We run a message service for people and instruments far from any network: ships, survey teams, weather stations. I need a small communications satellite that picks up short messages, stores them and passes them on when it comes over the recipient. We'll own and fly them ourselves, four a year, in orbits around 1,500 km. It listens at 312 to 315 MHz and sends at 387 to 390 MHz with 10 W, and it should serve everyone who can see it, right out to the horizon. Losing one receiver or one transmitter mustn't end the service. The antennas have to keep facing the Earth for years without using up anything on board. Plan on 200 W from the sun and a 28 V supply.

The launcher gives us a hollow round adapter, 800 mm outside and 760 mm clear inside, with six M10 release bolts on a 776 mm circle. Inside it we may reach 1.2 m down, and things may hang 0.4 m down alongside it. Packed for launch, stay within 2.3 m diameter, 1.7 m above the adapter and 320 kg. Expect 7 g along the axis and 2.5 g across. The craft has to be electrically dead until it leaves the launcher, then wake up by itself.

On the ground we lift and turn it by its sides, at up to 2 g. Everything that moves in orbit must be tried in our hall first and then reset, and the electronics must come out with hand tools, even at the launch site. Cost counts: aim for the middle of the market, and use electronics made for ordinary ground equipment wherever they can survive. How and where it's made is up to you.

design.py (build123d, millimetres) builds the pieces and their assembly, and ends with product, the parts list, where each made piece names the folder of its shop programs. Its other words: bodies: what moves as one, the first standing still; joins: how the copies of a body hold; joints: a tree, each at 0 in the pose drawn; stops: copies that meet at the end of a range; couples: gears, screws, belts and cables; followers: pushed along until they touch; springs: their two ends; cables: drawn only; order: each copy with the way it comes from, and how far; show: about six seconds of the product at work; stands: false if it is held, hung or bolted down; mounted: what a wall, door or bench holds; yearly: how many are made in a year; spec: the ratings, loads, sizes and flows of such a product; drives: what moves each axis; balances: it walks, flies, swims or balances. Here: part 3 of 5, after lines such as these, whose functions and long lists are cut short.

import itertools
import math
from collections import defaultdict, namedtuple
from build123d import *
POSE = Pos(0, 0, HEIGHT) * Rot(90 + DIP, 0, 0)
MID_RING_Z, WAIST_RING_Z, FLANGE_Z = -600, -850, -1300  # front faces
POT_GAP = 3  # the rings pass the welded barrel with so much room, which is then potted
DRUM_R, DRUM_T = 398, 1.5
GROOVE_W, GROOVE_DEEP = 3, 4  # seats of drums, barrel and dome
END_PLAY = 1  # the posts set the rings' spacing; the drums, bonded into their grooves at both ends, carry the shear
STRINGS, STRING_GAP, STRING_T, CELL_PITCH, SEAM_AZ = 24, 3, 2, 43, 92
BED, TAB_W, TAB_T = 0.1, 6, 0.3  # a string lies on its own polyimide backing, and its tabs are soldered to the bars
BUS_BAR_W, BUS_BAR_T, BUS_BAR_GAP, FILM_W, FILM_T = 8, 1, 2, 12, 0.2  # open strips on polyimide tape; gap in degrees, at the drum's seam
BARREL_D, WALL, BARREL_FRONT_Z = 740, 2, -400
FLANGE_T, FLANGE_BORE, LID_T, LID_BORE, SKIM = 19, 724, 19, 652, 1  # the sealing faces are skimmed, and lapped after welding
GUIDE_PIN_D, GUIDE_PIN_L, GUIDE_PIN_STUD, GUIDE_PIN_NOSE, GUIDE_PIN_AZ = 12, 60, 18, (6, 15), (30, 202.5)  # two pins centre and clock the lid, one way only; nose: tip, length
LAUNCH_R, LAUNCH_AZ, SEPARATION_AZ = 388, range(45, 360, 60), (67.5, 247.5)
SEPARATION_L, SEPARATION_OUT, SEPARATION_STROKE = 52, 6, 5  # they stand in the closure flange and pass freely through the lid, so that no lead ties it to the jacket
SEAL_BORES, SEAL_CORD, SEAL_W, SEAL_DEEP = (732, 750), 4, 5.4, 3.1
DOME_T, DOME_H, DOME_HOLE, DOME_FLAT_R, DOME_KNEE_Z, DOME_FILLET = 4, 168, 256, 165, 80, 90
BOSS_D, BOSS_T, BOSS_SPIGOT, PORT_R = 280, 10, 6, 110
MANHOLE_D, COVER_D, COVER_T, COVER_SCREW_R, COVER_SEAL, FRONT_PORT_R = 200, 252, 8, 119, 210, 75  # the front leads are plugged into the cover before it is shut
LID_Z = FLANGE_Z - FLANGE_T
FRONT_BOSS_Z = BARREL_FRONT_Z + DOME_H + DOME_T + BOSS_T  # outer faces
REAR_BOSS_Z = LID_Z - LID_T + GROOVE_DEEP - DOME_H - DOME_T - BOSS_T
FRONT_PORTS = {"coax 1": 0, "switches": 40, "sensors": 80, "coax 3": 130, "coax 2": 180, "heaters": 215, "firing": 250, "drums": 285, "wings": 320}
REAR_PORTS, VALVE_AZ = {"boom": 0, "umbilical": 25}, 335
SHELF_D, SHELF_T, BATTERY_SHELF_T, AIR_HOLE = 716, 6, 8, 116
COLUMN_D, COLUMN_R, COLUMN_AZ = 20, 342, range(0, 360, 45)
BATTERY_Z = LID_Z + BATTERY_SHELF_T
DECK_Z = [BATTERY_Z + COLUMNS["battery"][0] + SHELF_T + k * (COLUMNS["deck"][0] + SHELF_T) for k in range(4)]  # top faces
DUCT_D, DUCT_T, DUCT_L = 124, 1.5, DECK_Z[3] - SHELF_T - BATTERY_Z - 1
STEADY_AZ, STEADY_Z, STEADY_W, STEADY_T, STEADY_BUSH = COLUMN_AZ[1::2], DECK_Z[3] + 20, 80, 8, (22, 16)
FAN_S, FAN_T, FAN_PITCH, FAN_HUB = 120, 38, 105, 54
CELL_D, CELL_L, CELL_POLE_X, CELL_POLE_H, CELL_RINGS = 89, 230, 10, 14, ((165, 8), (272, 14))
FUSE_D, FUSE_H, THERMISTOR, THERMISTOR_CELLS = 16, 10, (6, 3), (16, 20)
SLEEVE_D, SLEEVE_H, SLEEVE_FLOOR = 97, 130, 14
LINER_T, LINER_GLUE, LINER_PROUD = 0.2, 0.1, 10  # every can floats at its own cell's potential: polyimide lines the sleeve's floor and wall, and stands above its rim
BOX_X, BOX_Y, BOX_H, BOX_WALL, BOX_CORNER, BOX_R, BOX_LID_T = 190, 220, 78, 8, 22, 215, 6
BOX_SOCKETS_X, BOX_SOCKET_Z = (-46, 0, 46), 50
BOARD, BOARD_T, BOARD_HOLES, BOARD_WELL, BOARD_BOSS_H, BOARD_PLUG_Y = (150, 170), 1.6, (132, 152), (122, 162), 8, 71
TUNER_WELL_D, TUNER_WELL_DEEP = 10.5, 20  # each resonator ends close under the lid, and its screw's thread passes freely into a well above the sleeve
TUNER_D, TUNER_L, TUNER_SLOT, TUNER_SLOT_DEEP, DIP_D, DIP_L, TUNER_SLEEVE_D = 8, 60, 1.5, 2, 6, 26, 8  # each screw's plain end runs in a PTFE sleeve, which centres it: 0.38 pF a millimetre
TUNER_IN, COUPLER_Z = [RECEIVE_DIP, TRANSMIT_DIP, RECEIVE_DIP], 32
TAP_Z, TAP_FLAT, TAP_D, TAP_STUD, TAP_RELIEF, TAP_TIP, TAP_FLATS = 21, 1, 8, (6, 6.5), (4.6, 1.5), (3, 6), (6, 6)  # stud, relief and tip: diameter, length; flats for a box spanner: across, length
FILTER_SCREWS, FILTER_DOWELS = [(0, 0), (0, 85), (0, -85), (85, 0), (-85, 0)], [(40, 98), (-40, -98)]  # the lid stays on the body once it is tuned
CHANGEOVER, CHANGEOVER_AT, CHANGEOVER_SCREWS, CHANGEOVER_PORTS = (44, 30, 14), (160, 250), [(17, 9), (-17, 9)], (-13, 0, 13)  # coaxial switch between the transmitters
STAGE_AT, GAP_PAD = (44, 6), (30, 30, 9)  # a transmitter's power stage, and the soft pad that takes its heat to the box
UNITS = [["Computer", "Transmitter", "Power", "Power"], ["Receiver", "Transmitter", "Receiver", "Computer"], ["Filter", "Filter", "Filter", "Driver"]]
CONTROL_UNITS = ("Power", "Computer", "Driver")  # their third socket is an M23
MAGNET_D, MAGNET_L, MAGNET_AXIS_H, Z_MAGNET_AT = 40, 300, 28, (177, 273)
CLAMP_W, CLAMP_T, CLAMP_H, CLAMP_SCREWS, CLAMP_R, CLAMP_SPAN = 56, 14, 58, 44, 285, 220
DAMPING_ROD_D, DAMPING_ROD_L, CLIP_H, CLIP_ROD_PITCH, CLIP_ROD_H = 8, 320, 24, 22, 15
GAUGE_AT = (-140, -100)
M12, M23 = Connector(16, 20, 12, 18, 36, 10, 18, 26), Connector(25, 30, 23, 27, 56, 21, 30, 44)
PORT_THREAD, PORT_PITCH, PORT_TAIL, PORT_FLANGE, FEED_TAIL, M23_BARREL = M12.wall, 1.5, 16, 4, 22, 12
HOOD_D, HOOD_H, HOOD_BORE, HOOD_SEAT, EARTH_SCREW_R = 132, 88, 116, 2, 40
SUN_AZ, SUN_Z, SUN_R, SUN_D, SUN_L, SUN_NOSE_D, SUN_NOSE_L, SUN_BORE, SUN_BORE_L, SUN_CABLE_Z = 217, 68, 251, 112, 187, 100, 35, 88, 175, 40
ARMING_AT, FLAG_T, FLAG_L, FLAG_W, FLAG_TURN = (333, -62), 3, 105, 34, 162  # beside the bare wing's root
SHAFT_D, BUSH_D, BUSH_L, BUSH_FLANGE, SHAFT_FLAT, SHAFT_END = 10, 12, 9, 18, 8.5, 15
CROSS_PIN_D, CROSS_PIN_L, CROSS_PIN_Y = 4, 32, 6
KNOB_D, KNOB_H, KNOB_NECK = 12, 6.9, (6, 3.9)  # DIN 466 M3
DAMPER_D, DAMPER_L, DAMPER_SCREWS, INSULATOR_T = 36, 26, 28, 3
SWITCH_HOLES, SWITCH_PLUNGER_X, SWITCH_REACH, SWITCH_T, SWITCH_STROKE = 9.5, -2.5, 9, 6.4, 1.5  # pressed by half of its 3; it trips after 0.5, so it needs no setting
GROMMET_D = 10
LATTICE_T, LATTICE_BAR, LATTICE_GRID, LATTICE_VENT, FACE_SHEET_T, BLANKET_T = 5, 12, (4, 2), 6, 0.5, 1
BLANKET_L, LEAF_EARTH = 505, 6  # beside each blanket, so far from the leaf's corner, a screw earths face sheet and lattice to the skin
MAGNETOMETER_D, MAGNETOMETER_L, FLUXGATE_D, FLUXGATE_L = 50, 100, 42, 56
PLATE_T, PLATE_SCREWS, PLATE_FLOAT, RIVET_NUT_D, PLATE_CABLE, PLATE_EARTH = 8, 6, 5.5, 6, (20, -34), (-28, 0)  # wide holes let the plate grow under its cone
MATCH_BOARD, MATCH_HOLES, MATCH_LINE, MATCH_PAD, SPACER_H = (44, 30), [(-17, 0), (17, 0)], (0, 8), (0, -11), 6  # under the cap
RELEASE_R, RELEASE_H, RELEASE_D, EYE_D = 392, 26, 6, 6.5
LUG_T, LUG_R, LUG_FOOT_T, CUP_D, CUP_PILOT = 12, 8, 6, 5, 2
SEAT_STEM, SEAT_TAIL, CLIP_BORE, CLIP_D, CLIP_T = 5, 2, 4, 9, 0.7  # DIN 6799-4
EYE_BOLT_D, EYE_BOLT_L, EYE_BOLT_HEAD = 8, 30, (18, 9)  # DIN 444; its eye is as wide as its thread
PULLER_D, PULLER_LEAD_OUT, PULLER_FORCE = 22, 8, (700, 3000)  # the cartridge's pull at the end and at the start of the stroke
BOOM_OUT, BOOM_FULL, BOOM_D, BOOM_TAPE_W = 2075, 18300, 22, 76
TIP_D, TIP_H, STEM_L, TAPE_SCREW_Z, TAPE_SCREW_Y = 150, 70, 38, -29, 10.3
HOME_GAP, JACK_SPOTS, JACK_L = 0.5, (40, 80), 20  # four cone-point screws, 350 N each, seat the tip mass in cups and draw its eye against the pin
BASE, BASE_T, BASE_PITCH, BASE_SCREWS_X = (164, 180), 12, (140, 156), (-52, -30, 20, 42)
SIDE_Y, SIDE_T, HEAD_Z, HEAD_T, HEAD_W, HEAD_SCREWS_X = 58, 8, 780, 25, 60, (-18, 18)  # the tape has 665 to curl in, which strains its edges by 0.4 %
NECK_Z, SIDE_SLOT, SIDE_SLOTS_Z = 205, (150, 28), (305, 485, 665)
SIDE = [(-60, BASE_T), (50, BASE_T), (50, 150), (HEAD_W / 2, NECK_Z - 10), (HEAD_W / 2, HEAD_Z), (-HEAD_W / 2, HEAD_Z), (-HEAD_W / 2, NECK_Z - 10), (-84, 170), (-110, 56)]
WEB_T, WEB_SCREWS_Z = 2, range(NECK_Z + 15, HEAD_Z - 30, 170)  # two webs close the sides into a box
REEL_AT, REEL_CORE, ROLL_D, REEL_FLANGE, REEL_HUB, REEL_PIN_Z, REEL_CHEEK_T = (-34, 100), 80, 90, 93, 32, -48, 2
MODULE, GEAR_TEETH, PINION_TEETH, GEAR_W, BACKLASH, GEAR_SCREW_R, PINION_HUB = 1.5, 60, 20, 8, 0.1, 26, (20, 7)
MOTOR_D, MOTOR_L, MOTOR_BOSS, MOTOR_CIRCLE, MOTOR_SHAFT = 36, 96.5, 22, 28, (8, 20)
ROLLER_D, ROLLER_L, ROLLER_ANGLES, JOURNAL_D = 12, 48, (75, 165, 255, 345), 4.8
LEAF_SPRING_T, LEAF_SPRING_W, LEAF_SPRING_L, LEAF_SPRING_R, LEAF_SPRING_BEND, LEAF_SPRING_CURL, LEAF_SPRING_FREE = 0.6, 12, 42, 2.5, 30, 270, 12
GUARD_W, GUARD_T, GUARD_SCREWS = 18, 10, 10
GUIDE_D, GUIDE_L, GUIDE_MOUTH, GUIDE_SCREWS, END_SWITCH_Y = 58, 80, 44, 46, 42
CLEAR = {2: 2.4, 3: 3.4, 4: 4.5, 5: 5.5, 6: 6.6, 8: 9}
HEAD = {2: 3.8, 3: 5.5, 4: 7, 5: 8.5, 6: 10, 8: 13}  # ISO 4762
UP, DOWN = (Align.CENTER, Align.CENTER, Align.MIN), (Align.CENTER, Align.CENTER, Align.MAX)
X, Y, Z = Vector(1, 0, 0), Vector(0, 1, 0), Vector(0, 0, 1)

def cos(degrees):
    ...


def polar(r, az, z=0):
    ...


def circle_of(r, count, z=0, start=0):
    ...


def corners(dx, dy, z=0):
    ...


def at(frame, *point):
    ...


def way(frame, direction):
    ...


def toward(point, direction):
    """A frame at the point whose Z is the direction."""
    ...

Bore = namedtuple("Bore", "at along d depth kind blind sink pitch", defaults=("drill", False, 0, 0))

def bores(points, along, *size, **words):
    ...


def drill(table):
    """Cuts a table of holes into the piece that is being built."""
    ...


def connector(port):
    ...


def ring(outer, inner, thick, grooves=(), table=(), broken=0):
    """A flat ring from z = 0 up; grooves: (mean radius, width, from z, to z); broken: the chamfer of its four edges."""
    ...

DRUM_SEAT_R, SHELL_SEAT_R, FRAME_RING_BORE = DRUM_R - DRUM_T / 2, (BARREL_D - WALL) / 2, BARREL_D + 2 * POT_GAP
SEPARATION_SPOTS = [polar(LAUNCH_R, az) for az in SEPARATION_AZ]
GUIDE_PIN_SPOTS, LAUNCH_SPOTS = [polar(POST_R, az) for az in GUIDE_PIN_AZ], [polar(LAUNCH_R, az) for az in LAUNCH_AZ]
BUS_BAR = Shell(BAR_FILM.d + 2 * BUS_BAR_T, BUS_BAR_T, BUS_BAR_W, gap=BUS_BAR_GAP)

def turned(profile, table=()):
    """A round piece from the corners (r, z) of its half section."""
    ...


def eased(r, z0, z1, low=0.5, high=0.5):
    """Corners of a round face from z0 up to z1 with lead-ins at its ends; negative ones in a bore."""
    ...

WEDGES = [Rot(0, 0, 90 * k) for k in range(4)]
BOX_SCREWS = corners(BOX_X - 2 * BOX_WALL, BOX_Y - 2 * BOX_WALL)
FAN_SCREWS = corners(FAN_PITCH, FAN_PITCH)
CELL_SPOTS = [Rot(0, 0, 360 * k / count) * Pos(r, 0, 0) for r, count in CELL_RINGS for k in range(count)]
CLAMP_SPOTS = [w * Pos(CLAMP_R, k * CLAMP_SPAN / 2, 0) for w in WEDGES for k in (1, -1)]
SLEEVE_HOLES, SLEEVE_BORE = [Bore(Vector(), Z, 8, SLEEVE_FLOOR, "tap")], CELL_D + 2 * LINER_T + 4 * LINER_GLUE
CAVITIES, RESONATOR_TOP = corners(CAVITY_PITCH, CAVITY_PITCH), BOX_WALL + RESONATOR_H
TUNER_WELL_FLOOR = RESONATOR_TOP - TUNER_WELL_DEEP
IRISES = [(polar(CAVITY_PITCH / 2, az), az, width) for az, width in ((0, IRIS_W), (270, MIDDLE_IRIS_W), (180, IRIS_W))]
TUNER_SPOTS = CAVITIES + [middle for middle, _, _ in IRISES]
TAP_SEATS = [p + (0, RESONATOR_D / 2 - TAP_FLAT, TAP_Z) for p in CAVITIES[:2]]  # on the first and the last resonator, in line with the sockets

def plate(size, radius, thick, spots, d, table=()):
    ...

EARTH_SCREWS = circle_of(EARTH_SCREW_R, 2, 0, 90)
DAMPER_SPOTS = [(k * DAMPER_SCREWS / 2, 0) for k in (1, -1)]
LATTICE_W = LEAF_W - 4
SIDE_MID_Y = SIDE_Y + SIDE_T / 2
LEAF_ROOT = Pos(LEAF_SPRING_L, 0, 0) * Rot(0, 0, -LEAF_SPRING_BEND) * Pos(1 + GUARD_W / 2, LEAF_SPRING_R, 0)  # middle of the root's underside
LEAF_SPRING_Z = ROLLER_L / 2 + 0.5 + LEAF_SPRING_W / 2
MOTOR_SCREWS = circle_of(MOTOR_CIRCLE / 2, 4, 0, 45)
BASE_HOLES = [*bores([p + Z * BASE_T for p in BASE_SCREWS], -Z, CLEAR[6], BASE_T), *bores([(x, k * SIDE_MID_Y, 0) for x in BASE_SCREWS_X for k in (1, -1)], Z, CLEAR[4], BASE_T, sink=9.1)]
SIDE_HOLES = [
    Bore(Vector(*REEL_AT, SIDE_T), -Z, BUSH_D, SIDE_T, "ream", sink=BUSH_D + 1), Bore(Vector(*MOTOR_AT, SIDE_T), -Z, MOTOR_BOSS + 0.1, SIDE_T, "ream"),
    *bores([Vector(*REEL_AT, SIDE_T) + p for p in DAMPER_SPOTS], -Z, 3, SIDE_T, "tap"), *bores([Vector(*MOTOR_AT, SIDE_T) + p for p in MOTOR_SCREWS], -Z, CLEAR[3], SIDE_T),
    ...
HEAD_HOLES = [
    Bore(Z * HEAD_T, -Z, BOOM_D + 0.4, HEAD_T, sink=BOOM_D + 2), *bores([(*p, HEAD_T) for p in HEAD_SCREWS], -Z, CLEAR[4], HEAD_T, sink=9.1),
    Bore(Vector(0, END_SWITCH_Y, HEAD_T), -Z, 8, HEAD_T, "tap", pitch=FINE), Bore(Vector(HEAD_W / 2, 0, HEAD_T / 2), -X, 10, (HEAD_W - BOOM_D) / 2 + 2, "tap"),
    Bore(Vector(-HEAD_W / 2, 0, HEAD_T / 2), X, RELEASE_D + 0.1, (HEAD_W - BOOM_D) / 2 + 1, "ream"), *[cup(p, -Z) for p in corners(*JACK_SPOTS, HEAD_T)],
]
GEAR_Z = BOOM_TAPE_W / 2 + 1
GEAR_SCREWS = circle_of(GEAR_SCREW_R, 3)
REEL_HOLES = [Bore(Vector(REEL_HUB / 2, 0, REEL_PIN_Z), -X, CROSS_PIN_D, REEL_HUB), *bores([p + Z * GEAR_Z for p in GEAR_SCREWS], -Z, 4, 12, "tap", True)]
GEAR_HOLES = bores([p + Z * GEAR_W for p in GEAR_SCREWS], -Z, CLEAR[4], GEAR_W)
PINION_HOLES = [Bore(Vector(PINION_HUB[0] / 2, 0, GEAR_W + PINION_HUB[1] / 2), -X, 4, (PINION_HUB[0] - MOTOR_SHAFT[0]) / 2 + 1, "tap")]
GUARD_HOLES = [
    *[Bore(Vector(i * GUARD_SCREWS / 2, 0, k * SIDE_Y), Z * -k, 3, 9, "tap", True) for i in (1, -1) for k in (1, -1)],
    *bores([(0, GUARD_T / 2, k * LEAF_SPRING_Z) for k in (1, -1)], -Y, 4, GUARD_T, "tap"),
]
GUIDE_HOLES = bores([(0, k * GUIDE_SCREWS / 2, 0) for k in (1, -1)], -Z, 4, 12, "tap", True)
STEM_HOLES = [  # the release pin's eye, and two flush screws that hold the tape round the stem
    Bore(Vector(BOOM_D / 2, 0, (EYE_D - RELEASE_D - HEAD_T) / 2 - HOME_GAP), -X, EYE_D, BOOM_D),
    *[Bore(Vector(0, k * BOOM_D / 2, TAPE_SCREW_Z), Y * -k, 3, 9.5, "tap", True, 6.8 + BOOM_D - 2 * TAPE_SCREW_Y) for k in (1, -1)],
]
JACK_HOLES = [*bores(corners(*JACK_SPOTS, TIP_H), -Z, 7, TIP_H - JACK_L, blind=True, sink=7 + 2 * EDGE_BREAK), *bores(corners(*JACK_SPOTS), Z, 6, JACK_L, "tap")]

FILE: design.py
def make_cassette_base():
    with BuildPart() as base:
        with BuildSketch():
            RectangleRounded(*BASE, 12)
        extrude(amount=BASE_T)
        drill(BASE_HOLES)
    return base.part


def make_cassette_side():
    with BuildPart() as side:
        with BuildSketch() as face:
            Polygon(*SIDE, align=None)
            fillet(face.vertices().filter_by_position(Axis.Y, BASE_T + 1, HEAD_Z - 1), 12)
            with Locations(*[(0, z) for z in SIDE_SLOTS_Z]):
                SlotOverall(*SIDE_SLOT, rotation=90, mode=Mode.SUBTRACT)
        extrude(amount=SIDE_T)
        drill(SIDE_HOLES)
    return side.part


WEB_Z = (NECK_Z + HEAD_Z - 20) / 2
WEB_SCREWS = [(z - WEB_Z, k * SIDE_MID_Y) for z in WEB_SCREWS_Z for k in (1, -1)]


def make_cassette_web():
    return plate((2 * (WEB_Z - NECK_Z), 2 * (SIDE_Y + SIDE_T)), 3, WEB_T, WEB_SCREWS, CLEAR[4])


def make_cassette_head():
    with BuildPart() as head:
        with BuildSketch():
            RectangleRounded(HEAD_W, 2 * (SIDE_Y + SIDE_T) + 6, 4)
        extrude(amount=HEAD_T)
        drill(HEAD_HOLES)
    return head.part


def make_tape_reel():
    end = SIDE_Y - 1.1
    outside = [*eased(REEL_HUB / 2, -end, -GEAR_Z - 3, 0.5, 0), *eased(REEL_FLANGE / 2, -GEAR_Z - 3, -GEAR_Z), *eased(REEL_CORE / 2, -GEAR_Z, GEAR_Z, 0, 1), *eased(REEL_HUB / 2 - 0.05, GEAR_Z, end, 0)]
    return turned([*outside, *eased(SHAFT_D / 2, -end, end, 0, 0)[::-1]], REEL_HOLES)


def make_reel_cheek():
    """Keeps the tape's edge off the gear's teeth."""
    return ring(REEL_FLANGE, REEL_HUB + 0.2, REEL_CHEEK_T, table=bores([p + Z * REEL_CHEEK_T for p in GEAR_SCREWS], -Z, CLEAR[4], REEL_CHEEK_T))


def involute(teeth):
    """The face of a spur gear, 20 degrees, with a tooth on +X."""
    pitch = MODULE * teeth / 2
    base, tip, root = pitch * cos(20), pitch + MODULE, pitch - 1.25 * MODULE
    rolled = lambda r: math.tan(a := math.acos(min(base / r, 1))) - a
    half = lambda r: math.degrees((math.pi * MODULE / 2 - BACKLASH) / (2 * pitch) + rolled(pitch) - rolled(r))
    radii = [root + (tip - root) * k / 6 for k in range(7)]
    with BuildLine() as tooth:
        Spline(*[polar(r, -half(r)) for r in radii])
        RadiusArc(polar(tip, -half(tip)), polar(tip, half(tip)), -tip)
        Spline(*[polar(r, half(r)) for r in radii[::-1]])
        RadiusArc(polar(root, half(root)), polar(root, 360 / teeth - half(root)), -root)
    return Face(Wire([edge.rotate(Axis.Z, 360 * k / teeth) for k in range(teeth) for edge in tooth.edges()]))


def make_reel_gear():
    with BuildPart() as gear:
        extrude(involute(GEAR_TEETH), amount=GEAR_W)
        Cylinder(REEL_HUB / 2, GEAR_W, align=UP, mode=Mode.SUBTRACT)
        drill(GEAR_HOLES)
    return gear.part


def make_pinion():
    with BuildPart() as pinion:
        extrude(involute(PINION_TEETH), amount=GEAR_W)
        Cylinder(PINION_HUB[0] / 2, GEAR_W + PINION_HUB[1], align=UP)
        Cylinder(MOTOR_SHAFT[0] / 2, GEAR_W + PINION_HUB[1], align=UP, mode=Mode.SUBTRACT)
        drill(PINION_HOLES)
    return pinion.part


def make_tape_guard():
    with BuildPart() as bar:
        Box(GUARD_W, GUARD_T, 2 * SIDE_Y)
        drill(GUARD_HOLES)
    return bar.part


def make_roller_leaf():
    """A curl round the roller's journal, a straight leaf, and a bent root."""
    mean = LEAF_SPRING_R + LEAF_SPRING_T / 2
    with BuildPart() as leaf:
        with BuildSketch():
            with BuildLine():
                curl = CenterArc((0, 0), mean, 90 + LEAF_SPRING_CURL, -LEAF_SPRING_CURL)
                blade = Line(curl @ 1, (LEAF_SPRING_L, mean))
                bend = JernArc(blade @ 1, X, mean, -LEAF_SPRING_BEND)
                Line(bend @ 1, at(LEAF_ROOT, GUARD_W / 2, LEAF_SPRING_T / 2, 0))
            trace(line_width=LEAF_SPRING_T)
        extrude(amount=LEAF_SPRING_W / 2, both=True)
        drill([Bore(at(LEAF_ROOT, 0, LEAF_SPRING_T, 0), way(LEAF_ROOT, -Y), CLEAR[4], LEAF_SPRING_T)])
    return leaf.part


def make_pressure_roller():
    end = LEAF_SPRING_Z + LEAF_SPRING_W / 2
    half = [*eased(ROLLER_D / 2, 0, ROLLER_L / 2, 0)[1:], *eased(JOURNAL_D / 2, ROLLER_L / 2, end, 0), (0, end)]
    return turned([(r, -z) for r, z in half[::-1]] + half)


def make_tape_guide():
    throat = BOOM_D / 2 + 0.3
    return turned([*eased(GUIDE_D / 2, -GUIDE_L, 0, 1, 1), (throat, 0), (throat, -15), (GUIDE_MOUTH / 2, -GUIDE_L)], GUIDE_HOLES)


def make_tip_mass():
    return turned([(0, -STEM_L), *eased(BOOM_D / 2 - 0.1, -STEM_L, 0, 1.5, 0), *eased(TIP_D / 2, 0, TIP_H, 3, 6), (0, TIP_H)], STEM_HOLES + JACK_HOLES)


# ---------------------------------------------------------------- bought parts
def hex_socket(across, z, depth):
    with BuildSketch(Plane.XY.offset(z)) as key:
        RegularPolygon(across / 2, 6, major_radius=False)
    extrude(key.sketch, amount=-depth, mode=Mode.SUBTRACT)


def screw(d, length, head, key, top):
    """head: corners (r, z) from the shank up to the axis."""
    with BuildPart() as piece:
        with BuildSketch(Plane.XZ):
            Polygon((0, -length), (0.38 * d, -length), (d / 2, 0.12 * d - length), *head, align=None)
        revolve(axis=Axis.Z)
        hex_socket(key, top, 0.45 * d)
    return piece.part


def make_cap_screw(d, length):
    return screw(d, length, [(d / 2, 0), *eased(HEAD[d] / 2, 0, d, 0, d / 12), (0, d)], 0.78 * d, d)


def make_sunk_screw(d, length):
    return screw(d, length, [(d / 2, -0.62 * d), (1.12 * d, 0), (0, 0)], 0.62 * d, 0)


def make_button_screw(d, length):
    return screw(d, length, [(d / 2, 0), (0.95 * d, 0), (0.95 * d, 0.1 * d), (0.75 * d, 0.38 * d), (0.4 * d, 0.55 * d), (0, 0.55 * d)], 0.6 * d, 0.55 * d)


def make_set_screw(d, length):
    return screw(d, length, [(d / 2, 0), (0, 0)], d / 2, 0)


def make_jack_screw():
    """Point toward -z; z = 0 is where it is as wide as the cup's mouth."""
    point = (CUP_D - CUP_PILOT) / 2
    with BuildPart() as piece:
        add(turned([(0, -point), (CUP_PILOT / 2, -point), (3, 3 - CUP_D / 2), (3, JACK_L - point), (0, JACK_L - point)]))
        hex_socket(3, JACK_L - point, 3)
    return piece.part


def make_eye_bolt():
    """The eye lies along X, on the origin; the shank points to +z."""
    d, thick = EYE_BOLT_HEAD
    with BuildPart() as bolt:
        add(turned([(0, 0), *eased(EYE_BOLT_D / 2, 0, EYE_BOLT_L, 0, 0.8), (0, EYE_BOLT_L)]))
        Cylinder(d / 2, thick, rotation=(0, 90, 0))
        Cylinder(EYE_BOLT_D / 2, thick, rotation=(0, 90, 0), mode=Mode.SUBTRACT)
    return bolt.part


def make_knob():
    neck, high = KNOB_NECK
    return turned([(1.5, 0), (neck / 2, 0), (neck / 2, high), *eased(KNOB_D / 2, high, KNOB_H, 0.3, 0.3), (1.5, KNOB_H)])


def make_clip():
    with BuildPart() as clip:
        with BuildSketch():
            Circle(CLIP_D / 2)
            Circle(CLIP_BORE / 2, mode=Mode.SUBTRACT)
            Rectangle(CLIP_D, 0.8 * CLIP_BORE, align=(Align.MIN, Align.CENTER), mode=Mode.SUBTRACT)
        extrude(amount=CLIP_T)
    return clip.part


def make_nut(d, height):
    with BuildPart() as nut:
        with BuildSketch():
            RegularPolygon(HEAD[d] / 2, 6, major_radius=False)
            Circle(d / 2, mode=Mode.SUBTRACT)
        extrude(amount=height)
    return nut.part


def make_dowel(d, length):
    return turned([(0, 0), *eased(d / 2, 0, length, d / 10, d / 10), (0, length)])


def make_spring_pin():
    return turned([*eased(CROSS_PIN_D / 2, -CROSS_PIN_L / 2, CROSS_PIN_L / 2, 0.4, 0.4), (1.2, CROSS_PIN_L / 2), (1.2, -CROSS_PIN_L / 2)])


def make_bush():
    return turned([(SHAFT_D / 2, 1 - BUSH_L), *eased(BUSH_D / 2, 1 - BUSH_L, 0, 0.4, 0), (BUSH_FLANGE / 2, 0), (BUSH_FLANGE / 2, 1), (SHAFT_D / 2, 1)])


def make_seal(bore):
    with BuildPart() as seal:
        Torus((bore + SEAL_CORD) / 2, SEAL_CORD / 2)
    return seal.part


def make_grommet():
    r = GROMMET_D / 2
    return turned([(r - 1.2, -3), (r - 0.05, -3), (r - 0.05, 0), (r + 1.5, 0), (r + 1.5, 1), (r - 1.2, 1)])


def make_rivet_nut():
    """Drawn as sold; set, its neck folds to a collar behind the wall"""
    return turned([(2, -10.5), (RIVET_NUT_D / 2, -10.5), (RIVET_NUT_D / 2, -0.5), (RIVET_NUT_D / 2 + 0.5, 0), (2.35, 0), (2.35, -6), (2, -6)])


def make_spacer():
    return ring(6, 3.2, SPACER_H)


def make_rotary_case():
    """Case of the vane damper, and of the potentiometer, which has the same flange."""
    with BuildPart() as case:
        Cylinder(DAMPER_D / 2, DAMPER_L, align=UP)
        chamfer(case.edges().sort_by(Axis.Z)[-1], 1)
        Cylinder(8.05, 18, align=UP, mode=Mode.SUBTRACT)
        with Locations(*DAMPER_SPOTS):
            Hole(CLEAR[3] / 2)
    return case.part


def make_rotary_hub():
    with BuildPart() as hub:
        Cylinder(8, 17.8, align=UP)
        with BuildSketch():
            Circle(SHAFT_D / 2)
            with Locations((SHAFT_FLAT - SHAFT_D / 2 + 0.03, 0)):
                Rectangle(SHAFT_D, SHAFT_D, align=(Align.MIN, Align.CENTER), mode=Mode.SUBTRACT)
        extrude(amount=SHAFT_END - 2, mode=Mode.SUBTRACT)
    return hub.part


PLUNGER, PLUNGER_L = toward(Vector(SWITCH_PLUNGER_X, SWITCH_REACH, SWITCH_T / 2), Y), 5.5  # its tip, pressed by the latch pin


def make_microswitch():
    with BuildPart() as switch:
        with Locations((0, 2.2, 0)):
            Box(19.8, 10.2, SWITCH_T, align=UP)
        with GridLocations(SWITCH_HOLES, 0, 2, 1):
            Hole(1.2)
        with Locations(PLUNGER * Pos(0, 0, -PLUNGER_L - SWITCH_STROKE)):
            Cylinder(1.05, PLUNGER_L + SWITCH_STROKE, align=UP, mode=Mode.SUBTRACT)
            Cylinder(1.55, 1 + 2 * SWITCH_STROKE, align=UP, mode=Mode.SUBTRACT)
        with Locations(*[(x, -6, SWITCH_T / 2) for x in (-8, 0.8, 8)]):
            Box(0.5, 6.4, 3.2)
    return switch.part


def make_switch_plunger():
    return turned([(0, -PLUNGER_L), (1.5, -PLUNGER_L), (1.5, 1 - PLUNGER_L), (1, 1 - PLUNGER_L), (1, 0), (0, 0)])


def make_puller_case(size):
    """Nose toward +z; z = 0 is the shoulder."""
    bore, floor = 7.05, -size.stroke - 14
    return turned([(0, -size.length), *eased(PULLER_D / 2, -size.length, 0, 2, 1), (5, 0), (5, size.nose), (3.05, size.nose), (3.05, -8), (bore, -8), (bore, floor), (0, floor)])


def make_puller_pin(size):
    floor = -size.stroke - 14
    return turned([(0, floor), (7, floor), (7, floor + 6), *eased(RELEASE_D / 2, floor + 6, size.nose + 1, 0), (0, size.nose + 1)])


def make_socket(through=False):
    """Screws into a wall from +z and seals on a ring under its flange; M12 x 1 inside for the plug, at both ends of a feed-through."""
    with BuildPart() as socket:
        Cylinder(PORT_THREAD / 2, FEED_TAIL if through else PORT_TAIL, align=DOWN)
        with BuildSketch():
            RegularPolygon(M12.flats / 2, 6, major_radius=False)
        extrude(amount=PORT_FLANGE)
        with Locations((0, 0, PORT_FLANGE), *[(0, 0, 9 - FEED_TAIL)] * through):
            Cylinder(M12.coupling / 2, 9, align=DOWN, mode=Mode.SUBTRACT)
    return socket.part


def make_filter_socket():
    with BuildPart() as socket:
        add(make_socket())
        with Locations((0, 0, -PORT_TAIL)):
            Cylinder(TAP_TIP[0] / 2, TAP_TIP[1], align=UP, mode=Mode.SUBTRACT)
    return socket.part


def make_harness_socket(through=False):
    """Like the M12 socket, but its M23 x 1 thread is outside, for the plug's nut."""
    with BuildPart() as socket:
        Cylinder(M23.wall / 2, FEED_TAIL if through else PORT_TAIL, align=DOWN)
        with BuildSketch():
            RegularPolygon(M23.flats / 2, 6, major_radius=False)
        extrude(amount=PORT_FLANGE)
        with Locations((0, 0, PORT_FLANGE), *[(0, 0, -FEED_TAIL - M23_BARREL)] * through):
            Cylinder(M23.coupling / 2, M23_BARREL, align=UP)
    return socket.part


def make_changeover():
    with BuildPart() as switch:
        Box(*CHANGEOVER, align=UP)
        with Locations(*CHANGEOVER_SCREWS):
            Hole(CLEAR[3] / 2)
        with Locations(*[toward(Vector(x, -CHANGEOVER[1] / 2, CHANGEOVER[2] / 2), -Y) for x in CHANGEOVER_PORTS]):
            Cylinder(3.2, 10, align=UP)
    return switch.part


def make_steady_bush():
    d, length = STEADY_BUSH
    rim = (length - STEADY_T) / 2
    return turned([*eased(d / 2 + 3, -rim, 0, 0, 0), *eased(d / 2 - 0.05, 0, length - rim, 0, 1), *eased(GUIDE_PIN_D / 2 - 0.2, -rim, length - rim, -2, 0)[::-1]])  # it grips its pin


def make_plug():
    thread, r = M12.coupling / 2, M12.d / 2
    return turned([(0, -8), (thread, -8), (thread, 0), (r, 0), (r, 12), (r - 1, 12), (r - 1, M12.length - 8), (M12.tail / 2, M12.length), (0, M12.length)])


def make_angled_plug():
    with BuildPart() as plug:
        Cylinder(M12.coupling / 2, 8, align=DOWN)
        Cylinder(M12.d / 2, M12.high + M12.d / 2, align=UP)
        with Locations(toward(Z * M12.high, X)):
            Cylinder(M12.tail / 2 + 2, M12.reach, align=UP)
    return plug.part


def make_harness_plug():
    thread, r = M23.coupling / 2, M23.d / 2
    return turned([(0, M23_BARREL), (thread, M23_BARREL), (thread, 0), (r, 0), (r, 18), (r - 1, 18), (r - 1, M23.length - 6), (M23.tail / 2, M23.length), (0, M23.length)])


def make_angled_harness_plug():
    with BuildPart() as plug:
        Cylinder(M23.d / 2, M23.high + M23.tail / 2 + 2, align=UP)
        with Locations(toward(Z * M23.high, X)):
            Cylinder(M23.tail / 2, M23.reach, align=UP)
        Cylinder(M23.coupling / 2, M23_BARREL, align=UP, mode=Mode.SUBTRACT)
    return plug.part


def make_arming_plug():
    return turned([(0, -8 - FLAG_T + 2), (6, -8 - FLAG_T + 2), (6, 0), *eased(11, 0, 16, 0, 2), (0, 16)])


def make_fill_valve():
    with BuildPart() as valve:
        Cylinder(PORT_THREAD / 2, PORT_TAIL, align=DOWN)
        with BuildSketch():
            RegularPolygon(11, 6, major_radius=False)
        extrude(amount=10)
        Cylinder(7, 30, align=UP)
    return valve.part


def make_pressure_gauge():
    return turned([(0, -SHELF_T), (2.5, -SHELF_T), (2.5, 0), *eased(12, 0, 50, 0, 2), (0, 50)])


def make_end_switch():
    return turned([(0, -36), (4, -36), (4, 0), (0, 0)])


def make_separation_switch():
    floor = -9 - SEPARATION_STROKE
    return turned([(0, -SEPARATION_L), (4, -SEPARATION_L), (4, 0), (2.05, 0), (2.05, -4), (3.05, -4), (3.05, floor), (0, floor)])


def make_separation_plunger():
    return turned([(0, -9), (3, -9), (3, -4), *eased(2, -4, SEPARATION_STROKE + 1, 0), (0, SEPARATION_STROKE + 1)])


def make_potting(shell_d, deep):
    return ring(shell_d + 2 * POT_GAP, shell_d, deep)


def make_drum_bond():
    """The resin that fills a ring's groove round the front edge of a drum."""
    inner, outer, edge = DRUM_SEAT_R - GROOVE_W / 2, DRUM_SEAT_R + GROOVE_W / 2, GROOVE_DEEP - END_PLAY
    return turned([(inner, 0), (DRUM_R - DRUM_T, 0), (DRUM_R - DRUM_T, edge), (DRUM_R, edge), (DRUM_R, 0), (outer, 0), (outer, GROOVE_DEEP), (inner, GROOVE_DEEP)])


def make_thermistor():
    d, high = THERMISTOR
    return turned([(0, 0), *eased(d / 2, 0, high, 0), (0, high)])


def make_gap_pad():
    with BuildPart() as pad:
        Box(*GAP_PAD, align=UP)
    return pad.part


def make_battery_fuse():
    """z = 0 is the tip of the cell's stud."""
    return turned([(3, -CELL_POLE_H), *eased(FUSE_D / 2, -CELL_POLE_H, FUSE_H, 1, 1), (0, FUSE_H), (0, 2), (3, 2)])


def make_cell_liner():
    """A disc and a wrap, laid up into a cup on a mandrel; a line of silicone bonds it on either side."""
    r, high = SLEEVE_BORE / 2 - LINER_GLUE, SLEEVE_H - SLEEVE_FLOOR + LINER_PROUD
    return turned([(0, 0), (r, 0), (r, high), (r - LINER_T, high), (r - LINER_T, LINER_T), (0, LINER_T)])


def make_battery_cell():
    with BuildPart() as cell:
        Cylinder(CELL_D / 2, CELL_L, align=UP)
        fillet(cell.edges().filter_by(GeomType.CIRCLE), 28)
        with Locations((0, CELL_POLE_X, CELL_L), (0, -CELL_POLE_X, CELL_L)):
            Cylinder(3, CELL_POLE_H, align=UP)
    return cell.part


def make_electromagnet():
    return turned([(0, -MAGNET_L), *eased(MAGNET_D / 2, -MAGNET_L, 0, 2, 2), (4, 0), (4, -18), (0, -18)])


def make_fan_frame():
    with BuildPart() as frame:
        with BuildSketch():
            RectangleRounded(FAN_S, FAN_S, 6)
            Circle(AIR_HOLE / 2 - 0.2, mode=Mode.SUBTRACT)
            with Locations(*FAN_SCREWS):
                Circle(2.15, mode=Mode.SUBTRACT)
        extrude(amount=FAN_T)
        Cylinder(FAN_HUB / 2, 4.5, align=UP)
        with PolarLocations(0, 2, 0, 180):
            Box(AIR_HOLE + 1, 4.6, 4.5, align=UP)
        Cylinder(4, 24, align=UP)
    return frame.part


def make_fan_rotor():
    with BuildPart() as rotor:
        with Locations((0, 0, 4.9)):
            Cylinder(FAN_HUB / 2, FAN_T - 5.4, align=UP)
        with PolarLocations(40, 5):
            with Locations(Location((0, 0, 21), (42, 0, 0))):
                Box(28, 34, 1.6)
        Cylinder(4.05, 24.2, align=UP, mode=Mode.SUBTRACT)
    return rotor.part


def make_gear_motor():
    with BuildPart() as motor:
        Cylinder(MOTOR_D / 2, MOTOR_L, align=DOWN)
        chamfer(motor.edges().filter_by(GeomType.CIRCLE), 0.5)
        Cylinder(MOTOR_BOSS / 2, 2.5, align=UP)
        Cylinder(MOTOR_SHAFT[0] / 2 + 0.05, 14.4, mode=Mode.SUBTRACT)
        with Locations(*MOTOR_SCREWS):
            Cylinder(1.5, 7, align=DOWN, mode=Mode.SUBTRACT)
    return motor.part


def make_motor_shaft():
    d, length = MOTOR_SHAFT
    with BuildPart() as piece:
        with Locations((0, 0, length)):
            Cylinder(d / 2 - 0.01, length + 7, align=DOWN)
        with Locations((d / 2 - 1, 0, length)):
            Box(d, d, 15, align=(Align.MIN, Align.CENTER, Align.MAX), mode=Mode.SUBTRACT)
    return piece.part


def make_tape_roll():
    return ring(ROLL_D, REEL_CORE + 0.04, BOOM_TAPE_W)


def make_earth_sensor():
    with BuildPart() as sensor:
        Cylinder(HOOD_BORE / 2 - 0.2, HOOD_H - 1, align=UP)
        with Locations(*EARTH_SCREWS):
            Cylinder(2, 12, align=UP, mode=Mode.SUBTRACT)
    return sensor.part


def make_sun_sensor():
    return turned([(0, -60), *eased(SUN_BORE / 2 - 0.1, -60, 0), (30, 0), (30, -2), (0, -2)])


def make_fluxgate():
    return turned([(0, 0), *eased(FLUXGATE_D / 2 - 0.1, 0, FLUXGATE_L), (0, FLUXGATE_L)])


def make_cell_string(tiles):
    """A row of glass-covered tiles, bedded on a drum, with a tab at each end; each tile is a shingle of cells in series."""
    inner, outer, sweep_angle = DRUM_R + BED, DRUM_R + BED + STRING_T, 360 / STRINGS - math.degrees(STRING_GAP / DRUM_R)
    with BuildPart() as string:
        with BuildSketch(Plane.XZ):
            with Locations((inner, 0)):
                Rectangle(STRING_T, tiles * CELL_PITCH, align=Align.MIN)
            with Locations(*[(outer, k * CELL_PITCH) for k in range(1, tiles)]):
                Rectangle(STRING_T / 2, 2, mode=Mode.SUBTRACT)
        revolve(axis=Axis.Z, revolution_arc=sweep_angle)
        with Locations(Rot(0, 0, sweep_angle / 2) * Pos(BUS_BAR.d / 2, 0, tiles * CELL_PITCH / 2)):
            Box(TAB_T, TAB_W, tiles * CELL_PITCH + FILM_W + BUS_BAR_W / 2, align=(Align.MIN, Align.CENTER, Align.CENTER))
    return string.part


def make_cell_blanket():
    nx, ny = 11, 3
    dx, dy = (BLANKET_L - 2) / nx, (LATTICE_W - 8) / ny
    with BuildPart() as blanket:
        Box(BLANKET_L, LATTICE_W - 6, BLANKET_T / 2, align=UP)
        with GridLocations(dx, dy, nx, ny):
            Box(dx - 2, dy - 2, BLANKET_T, align=UP)
    return blanket.part


# ---------------------------------------------------------------- layout
PLACES, BODIES = defaultdict(list), defaultdict(list, body=[])

JOINS, JOINTS, STOPS, COUPLES, FOLLOWERS, SPRINGS, DRIVES, CABLES = ([] for _ in range(8))
FASTENERS = {"Cap screw": "ISO4762", "Sunk screw": "ISO10642", "Button screw": "ISO7380", "Set screw": "ISO4026"}


def spot(point):
    return [round(v, 3) for v in at(POSE, point)]


def heading(direction):
    return [round(v, 6) for v in way(POSE, direction.normalized())]


def lying(point, x, z):
    return Plane(point, x_dir=x, z_dir=z).location


class Bench:
    """A sub-assembly, whose steps are listed as its copies are placed."""

    def __init__(self, name=None, body="body"):
        self.name, self.body, self.steps = name, body, []

    def place(self, piece, frame, body=None):
        PLACES[piece].append(POSE * frame)
        BODIES[body or self.body].append(f"{piece}-{len(PLACES[piece])}")
        return BODIES[body or self.body][-1]

    def step(self, copies, come=None, travel=0, path=None):
        moves = {"path": [[round(v, 3) for v in way(POSE, move)] for move in path]} if path else {"from": heading(come or Z), "travel": travel}
        self.steps.append({"put": list(copies)} | (moves if any("put" in step for step in self.steps) else {}))

    def put(self, piece, frame, travel=0, come=None, body=None, join=None):
        """One copy, which comes in against its own Z unless told otherwise; join: (other copy, kind)."""
        copy = self.place(piece, frame, body)
        self.step([copy], come or way(frame, Z), travel)
        JOINS.extend([[copy, *join]] if join else [])
        return copy

    def put_all(self, piece, frames, travel, come=None, body=None, join=None):
        copies = [self.place(piece, frame, body) for frame in frames]
        self.step(copies, come or way(frames[0], Z), travel)
        JOINS.extend([copy, *join] for copy in copies if join)
        return copies

    def lay(self, piece, frame, how, *glued):
        """Resin that is poured, or tape that is wound, where it stays."""
        copy = self.place(piece, frame)
        self.steps.append({"put": [copy], "in_place": how})
        JOINS.extend([copy, other, "glue"] for other in glued)
        return copy

    def screws(self, kind, d, length, frame, points, out=Z, body=None):
        """points: under the heads, in the frame; out: the side that the driver comes from."""
        return self.put_all(f"{kind} M{d}x{length}", [frame * toward(Vector(p), out) for p in points], length + 2, body=body)

    def take(self, other, come=None, travel=0, path=None):
        self.steps.append({"group": other.name, "steps": other.steps})
        self.step(["@" + other.name], come, travel, path)


def joint(name, kind, on, moves, point, axis, **more):
    JOINTS.append({"name": name, "type": kind, "on": on, "moves": moves, "at": spot(point), "axis": heading(axis), **more})


def on(body, frame, *points):
    return [(body, at(frame, Vector(p))) for p in points]


def cable(d, corners, finish="black rubber"):
    """Straight runs through (body, point) corners, joined by bends of four diameters' radius."""
    points = [p for _, p in corners]
    runs = [(b - a).normalized() for a, b in zip(points, points[1:])]
    wanted = [0, *(4 * d * math.tan(math.radians(a.get_angle(b)) / 2) for a, b in zip(runs, runs[1:])), 0]
    room = [min(1, (b - a).length / max(s + t, 1e-9)) for a, b, s, t in zip(points, points[1:], wanted, wanted[1:])]
    through = [(*corners[0], runs[0])]
    for k in range(1, len(points) - 1):
        back = wanted[k] * min(room[k - 1], room[k])
        through += [(corners[k][0], points[k] - runs[k - 1] * back, runs[k - 1]), (corners[k][0], points[k] + runs[k] * back, runs[k])]
    through.append((*corners[-1], runs[-1]))
    kept = [t for t, following in zip(through, through[1:]) if (t[1] - following[1]).length > 0.5] + through[-1:]
    CABLES.append({"d": d, "finish": finish, "through": [[body, spot(p), heading(direction)] for body, p, direction in kept]})


def twin(corners):
    """A plus and a minus wire, side by side."""
    for side, colour in ((1, "red plastic"), (-1, "black plastic")):
        shifts = [Vector(1, 1, 1) * side * 0.6] * len(corners)
        for end, neighbour in ((0, 1), (-1, -2)):
            shifts[end] = shifts[end].project_to_plane(Plane((0, 0, 0), z_dir=corners[end][1] - corners[neighbour][1]))
        cable(1.6, [(body, point + shift) for (body, point), shift in zip(corners, shifts)], colour)


CRAFT = Location()
FRONT_BOSS, COVER = Pos(0, 0, FRONT_BOSS_Z), Pos(0, 0, FRONT_BOSS_Z + COVER_T)
FRONT_SOCKETS = {size: [COVER * Rot(0, 0, az) * Pos(FRONT_PORT_R, 0, 0) for port, az in FRONT_PORTS.items() if connector(port) == size] for size in (M12, M23)}
SOCKET, FEED_THROUGH = {M12: "Sealed socket", M23: "Harness socket"}, {M12: "Feed-through", M23: "Harness feed-through"}
PLUG, ANGLED_PLUG = {M12: "Straight plug", M23: "Harness plug"}, {M12: "Angled plug", M23: "Angled harness plug"}
CASSETTE = Pos(0, 0, REAR_BOSS_Z) * Rot(180, 0, 0)
RACE_Z, RACE_R = FRONT_BOSS_Z + COVER_T + PORT_FLANGE + M12.high, 176  # the harness circles the front plugs behind the dish
LOOP_R = 170  # inside, each front lead lies in a loop of half a turn or more, so that the cover lifts off by 300 with its plugs in
RACE_LANES = itertools.cycle([(r, z) for z in (-12, 4, -20, 12) for r in range(0, 56, 8)])
GLANDS = defaultdict(lambda: itertools.cycle([Vector(), *circle_of(1 / 4, 7)]))


def in_gland(plug, size):
    """The next free place in a plug's tail, from its middle: the leads lie side by side."""
    return next(GLANDS[plug]) * size.tail


def to_port(port, point):
    """From a point behind the dish, round the race, into a front plug."""
    (dr, dz), first, last = next(RACE_LANES), math.degrees(math.atan2(point.Y, point.X)), FRONT_PORTS[port]
    turn = (last - first + 180) % 360 - 180
    count = math.ceil(abs(turn) / 30)
    race = [polar(RACE_R + 24 + dr, first + turn * k / count, RACE_Z + dz) for k in range(count)] if abs(turn) > 14 else []
    size = connector(port)
    tail = COVER * Rot(0, 0, last) * toward(Z * (PORT_FLANGE + size.high), X) * Pos(in_gland(port, size))
    return on("body", CRAFT, *race) + on("body", tail, Z * (RACE_R + 8), Z * (FRONT_PORT_R + size.reach))


def from_ring(point, port):
    """Down from a hole in the end ring."""
    return on("body", CRAFT, (point.X, point.Y, RACE_Z)) + to_port(port, point)


# ---- pressure vessel
def build_shell():
    bench = Bench("shell")
    flange = bench.flange = bench.put("Closure flange", Pos(0, 0, LID_Z))
    barrel = bench.barrel = bench.put("Barrel", Pos(0, 0, FLANGE_Z - GROOVE_DEEP), 10, join=(flange, "weld"))  # TIG, like every weld here
    steadies = [Rot(0, 0, az) * Pos(0, 0, STEADY_Z) for az in STEADY_AZ]
    lugs = bench.put_all("Steady lug", steadies, 70, join=(barrel, "weld"))
    dome = bench.put("Dome", Pos(0, 0, BARREL_FRONT_Z + DOME_H) * Rot(180, 0, 0), 10, Z, join=(barrel, "weld"))
    bench.put("Front boss", FRONT_BOSS * Pos(0, 0, -BOSS_T), 10, join=(dome, "weld"))
    JOINS.extend([bush, lug, "glue"] for bush, lug in zip(bench.put_all("Steady bush", [s * Pos(COLUMN_R, 0, 0) for s in steadies], 20, -Z), lugs))
    return bench


def build_cover():
    """Held over the open hatch while the core's leads are plugged in. It comes out the same way, with the jacket and the dish in place."""
    bench = Bench("cover")
    bench.put("Front cover", FRONT_BOSS)
    for size, sockets in FRONT_SOCKETS.items():
        bench.put_all(FEED_THROUGH[size], sockets, FEED_TAIL + M23_BARREL + 2)
        bench.put_all(PLUG[size], [socket * toward(Z * -FEED_TAIL, -Z) for socket in sockets], 14)
    return bench


def build_lid():
    bench = Bench("lid")
    flange = bench.put("Lid flange", Pos(0, 0, LID_Z - LID_T))
    dome = bench.put("Dome", Pos(0, 0, REAR_BOSS_Z + BOSS_T + DOME_T), 10, -Z, join=(flange, "weld"))
    bench.put("Rear boss", CASSETTE * Pos(0, 0, -BOSS_T), 10, join=(dome, "weld"))
    bench.put_all("Launch foot", [toward(p + Z * (LID_Z - LID_T), -Z) for p in LAUNCH_SPOTS], 10, join=(flange, "press"))
    bench.put_all("Guide pin", [Pos(p + Z * LID_Z) for p in GUIDE_PIN_SPOTS], GUIDE_PIN_STUD + 2)
    for bore in SEAL_BORES:  # the lid lies face up while the barrel is lowered onto it, so they stay in their grooves
        bench.put(f"Seal {bore}", Pos(0, 0, LID_Z - SEAL_DEEP / 2), GUIDE_PIN_L + 5)
    for port, az in REAR_PORTS.items():
        bench.put(SOCKET[connector(port)], CASSETTE * Pos(polar(PORT_R, az)), 20)
    bench.put("Fill valve", CASSETTE * Pos(polar(PORT_R, VALVE_AZ)), 20)
    return bench


def fit_separation_switches(bench):
    """Screwed in until they stand out of the lid by their due, and locked."""
    for k, (p, az) in enumerate(zip(SEPARATION_SPOTS, SEPARATION_AZ)):
        name, frame = f"separation {k + 1}", toward(p + Z * (LID_Z - LID_T - SEPARATION_OUT), -Z)
        case, plunger = bench.place("Separation switch", frame), bench.place("Separation plunger", frame, name)
        bench.step([case, plunger], Z, SEPARATION_L + SEPARATION_STROKE)
        bench.put("Nut M8x1", Pos(p + Z * FLANGE_Z) * Rot(0, 0, az + 30), 14)
        joint(name, "slide", "body", name, frame.position, Z, range=[0, SEPARATION_STROKE], holds_by="load")
        STOPS.extend({"joint": name, "at": end, "between": [plunger, case]} for end in (0, SEPARATION_STROKE))
        cable(3, on("body", frame, (0, 0, -SEPARATION_L)) + from_ring(p, "firing"))


def build_fan(bench, name, seat):
    """A fan blows toward its struts. Both have them in front, so that they work in series, forward through the duct."""
    frame = seat if way(seat, Z).Z < 0 else seat * Pos(0, 0, FAN_T) * Rot(180, 0, 0)
    case, rotor = bench.place("Fan frame", frame), bench.place("Fan rotor", frame, name)
    bench.step([case, rotor], way(seat, Z), 20)
    bench.screws("Cap screw", 4, 45, seat * Pos(0, 0, FAN_T), FAN_SCREWS)
    joint(name, "hinge", "body", name, frame.position, way(frame, Z))
    DRIVES.append({"joint": name, "by": [case, rotor], "rated": 0.02, "peak": 0.04, "speed": 16000})


REAR_FAN, TOP_FAN = Pos(0, 0, LID_Z) * Rot(180, 0, 0), Pos(0, 0, DECK_Z[3])
CELLS = [Pos(0, 0, BATTERY_Z + SLEEVE_FLOOR + LINER_T) * place for place in CELL_SPOTS]
THERMISTORS = [CELLS[k] * Pos(CELL_POLE_X + 1, 0, CELL_L) for k in THERMISTOR_CELLS]
CHANGEOVER_FRAME = Pos(0, 0, DECK_Z[2]) * WEDGES[1] * Pos(*CHANGEOVER_AT)


def build_battery():
    bench = Bench("battery")
    bench.shelf = bench.put("Battery shelf", Pos(0, 0, LID_Z))
    sleeves = bench.put_all("Cell sleeve", [Pos(0, 0, BATTERY_Z) * place for place in CELL_SPOTS], 10)
    bench.screws("Cap screw", 8, 20, Pos(0, 0, LID_Z), [place.position for place in CELL_SPOTS], -Z)
    liners = bench.put_all("Cell liner", [cell * Pos(0, 0, -LINER_T) for cell in CELLS], SLEEVE_H)
    cells = bench.put_all("Battery cell", CELLS, SLEEVE_H)
    JOINS.extend([other, liner, "glue"] for others in (sleeves, cells) for other, liner in zip(others, liners))
    for k, frame in zip(THERMISTOR_CELLS, THERMISTORS):
        bench.put("Thermistor", frame, 20, join=(cells[k], "glue"))
    *poles, plus = [cell * Pos(0, y, CELL_L) for cell in CELLS for y in (-CELL_POLE_X, CELL_POLE_X)]
    bench.put_all("Nut M6", poles, CELL_POLE_H + 2)  # the ring lugs that they clamp are left out
    bench.put("Battery fuse", plus * Pos(0, 0, CELL_POLE_H), CELL_POLE_H + 2)
    build_fan(bench, "rear fan", REAR_FAN)
    return bench


def box_frame(level, wedge):
    return Pos(0, 0, DECK_Z[level]) * WEDGES[wedge] * Pos(BOX_R, 0, 0)


def unit_socket(unit, socket):
    """The size of a unit's socket, and its frame on the box's wall."""
    kind = UNITS[unit[0]][unit[1]]
    size = M23 if kind in CONTROL_UNITS and socket == 2 else M12
    return size, box_frame(*unit) * toward(Vector(BOX_SOCKETS_X[socket], BOX_Y / 2, TAP_Z if kind == "Filter" else BOX_SOCKET_Z), Y)


def build_filter(bench, level, wedge):
    frame = box_frame(level, wedge)
    body, lid = bench.put("Filter body", frame), frame * Pos(0, 0, BOX_H)
    bench.put_all("Tuner sleeve", [frame * Pos(p + Z * (TUNER_WELL_FLOOR - DIP_L)) for p in CAVITIES], TUNER_WELL_DEEP + DIP_L + 2, join=(body, "press"))
    bench.put_all("Tap pin", [frame * toward(seat, Y) for seat in TAP_SEATS], BOX_Y / 2 - TAP_SEATS[0].Y + 10)
    sockets = [unit_socket((level, wedge), socket)[1] for socket in (0, 2)]
    bench.put_all("Filter socket", sockets, 20)
    bench.put_all("Straight plug", [socket * Pos(0, 0, PORT_FLANGE) for socket in sockets], 12)
    bench.put_all("Dowel 6x16", [lid * Pos(*p, BOX_LID_T - 16.5) for p in FILTER_DOWELS], 14, join=(body, "press"))
    bench.put("Filter lid", lid, 10)
    bench.screws("Cap screw", 4, 14, lid * Pos(0, 0, BOX_LID_T), FILTER_SCREWS)
    end, middle = TUNER_IN[wedge]
    tips = [TUNER_WELL_FLOOR - dip for dip in (end, end, middle, middle)] + [COUPLER_Z] * len(IRISES)
    bench.put_all("Tuning screw", [frame * Pos(p + Z * tip) for p, tip in zip(TUNER_SPOTS, tips)], TUNER_L)
    bench.put_all("Nut M8x1", [lid * Pos(p + Z * BOX_LID_T) for p in TUNER_SPOTS], 25)
    return bench


def build_unit(level, wedge):
    kind, frame = UNITS[level][wedge], box_frame(level, wedge)
    bench, board = Bench(f"{kind.lower()} {level + 1}{'abcd'[wedge]}"), frame * Pos(0, 0, BOX_WALL + BOARD_BOSS_H)
    if kind == "Filter":
        return build_filter(bench, level, wedge)
    box = bench.put("Control box" if kind in CONTROL_UNITS else "Unit box", frame)
    if kind == "Transmitter":
        bench.put("Gap pad", frame * Pos(*STAGE_AT, BOX_WALL), BOX_H, join=(box, "glue"))
    bench.put(f"{kind} board", board, BOX_H)
    bench.screws("Cap screw", 3, 8, board, corners(*BOARD_HOLES, BOARD_T))
    for k, x in enumerate(BOX_SOCKETS_X):
        size, socket = unit_socket((level, wedge), k)
        bench.put(SOCKET[size], socket, 20)
        bench.put(PLUG[size], socket * Pos(0, 0, PORT_FLANGE), 14)
        lead = on("body", frame, (x, BOX_Y / 2 - PORT_TAIL, BOX_SOCKET_Z), (x, BOARD_PLUG_Y, BOX_SOCKET_Z), (x, BOARD_PLUG_Y, BOX_WALL + BOARD_BOSS_H + BOARD_T))
        cable(7 if size == M23 else 3, lead, "white plastic")
    bench.put("Unit lid", frame * Pos(0, 0, BOX_H), 10)
    return bench


def build_deck(level):
    bench = Bench(f"deck {level + 1}")
    bench.deck = bench.put("Deck", Pos(0, 0, DECK_Z[level] - SHELF_T))
    if level == 2:
        bench.put("Changeover switch", CHANGEOVER_FRAME, 10)
        bench.screws("Cap screw", 3, 20, CHANGEOVER_FRAME * Pos(0, 0, CHANGEOVER[2]), CHANGEOVER_SCREWS)
    for wedge in range(4):
        bench.take(build_unit(level, wedge), Z, 10)
        bench.screws("Cap screw", 6, 90, box_frame(level, wedge) * Pos(0, 0, BOX_H + BOX_LID_T), BOX_SCREWS)
    return bench


TOP, UNDER_TOP = Pos(0, 0, DECK_Z[3]), Pos(0, 0, DECK_Z[3] - SHELF_T)
MAGNETS = [TOP * wedge * toward(Vector(CLAMP_R, MAGNET_L / 2, MAGNET_AXIS_H), Y) for wedge in WEDGES[:2]] + [UNDER_TOP * Pos(*Z_MAGNET_AT)]


def build_top_shelf():
    bench = Bench("top shelf")
    bench.put("Top shelf", UNDER_TOP)
    bench.put_all("Magnet clamp", [TOP * place for place in CLAMP_SPOTS[:4]], 10)
    clips = bench.put_all("Rod clip", [TOP * place for place in CLAMP_SPOTS[4:]], 10)
    bench.screws("Cap screw", 5, 14, UNDER_TOP, [at(place, k * CLAMP_SCREWS / 2, 0, 0) for place in CLAMP_SPOTS for k in (1, -1)], -Z)
    for frame in MAGNETS[:2]:
        bench.put("Electromagnet", frame, MAGNET_L)
    bench.screws("Set screw", 5, 10, TOP, [place.position + Z * CLAMP_H for place in CLAMP_SPOTS[:4]])
    for wedge, pair in zip(WEDGES[2:], (clips[:2], clips[2:])):
        rods = bench.put_all("Damping rod", [TOP * wedge * toward(Vector(CLAMP_R + k * CLIP_ROD_PITCH / 2, 0, CLIP_ROD_H), Y) for k in (1, -1)], DAMPING_ROD_L)
        JOINS.extend([rod, clip, "glue"] for rod in rods for clip in pair)
    bench.put("Electromagnet", MAGNETS[2], 10, -Z)
    bench.screws("Cap screw", 8, 20, TOP, [Z_MAGNET_AT])
    bench.put("Pressure gauge", TOP * Pos(*GAUGE_AT), 10)
    build_fan(bench, "front fan", TOP_FAN)
    return bench


def build_core():
    """The lid with all the equipment stacked on it."""
    bench, columns = Bench("core"), lambda z: [Pos(polar(COLUMN_R, az, z)) * Rot(0, 0, az) for az in COLUMN_AZ]
    bench.take(build_lid())
    battery = build_battery()
    bench.take(battery, Z, 60)
    bench.put_all("Battery column", columns(BATTERY_Z), 25)
    for level in range(3):
        deck = build_deck(level)
        bench.take(deck, Z, 20)
        bench.put_all("Deck column", columns(DECK_Z[level]), 25)
    duct = bench.put("Duct", Pos(0, 0, BATTERY_Z), DUCT_L, join=(battery.shelf, "glue"))
    bench.lay("Duct potting", Pos(0, 0, DECK_Z[2] - SHELF_T), "poured", duct, deck.deck)
    bench.take(build_top_shelf(), Z, MAGNET_L + 10)
    bench.screws("Cap screw", 8, 20, TOP, [polar(COLUMN_R, az) for az in COLUMN_AZ if az not in STEADY_AZ])
    bench.put_all("Guide pin", [TOP * Pos(polar(COLUMN_R, az)) for az in STEADY_AZ], GUIDE_PIN_STUD + 2)
    return bench
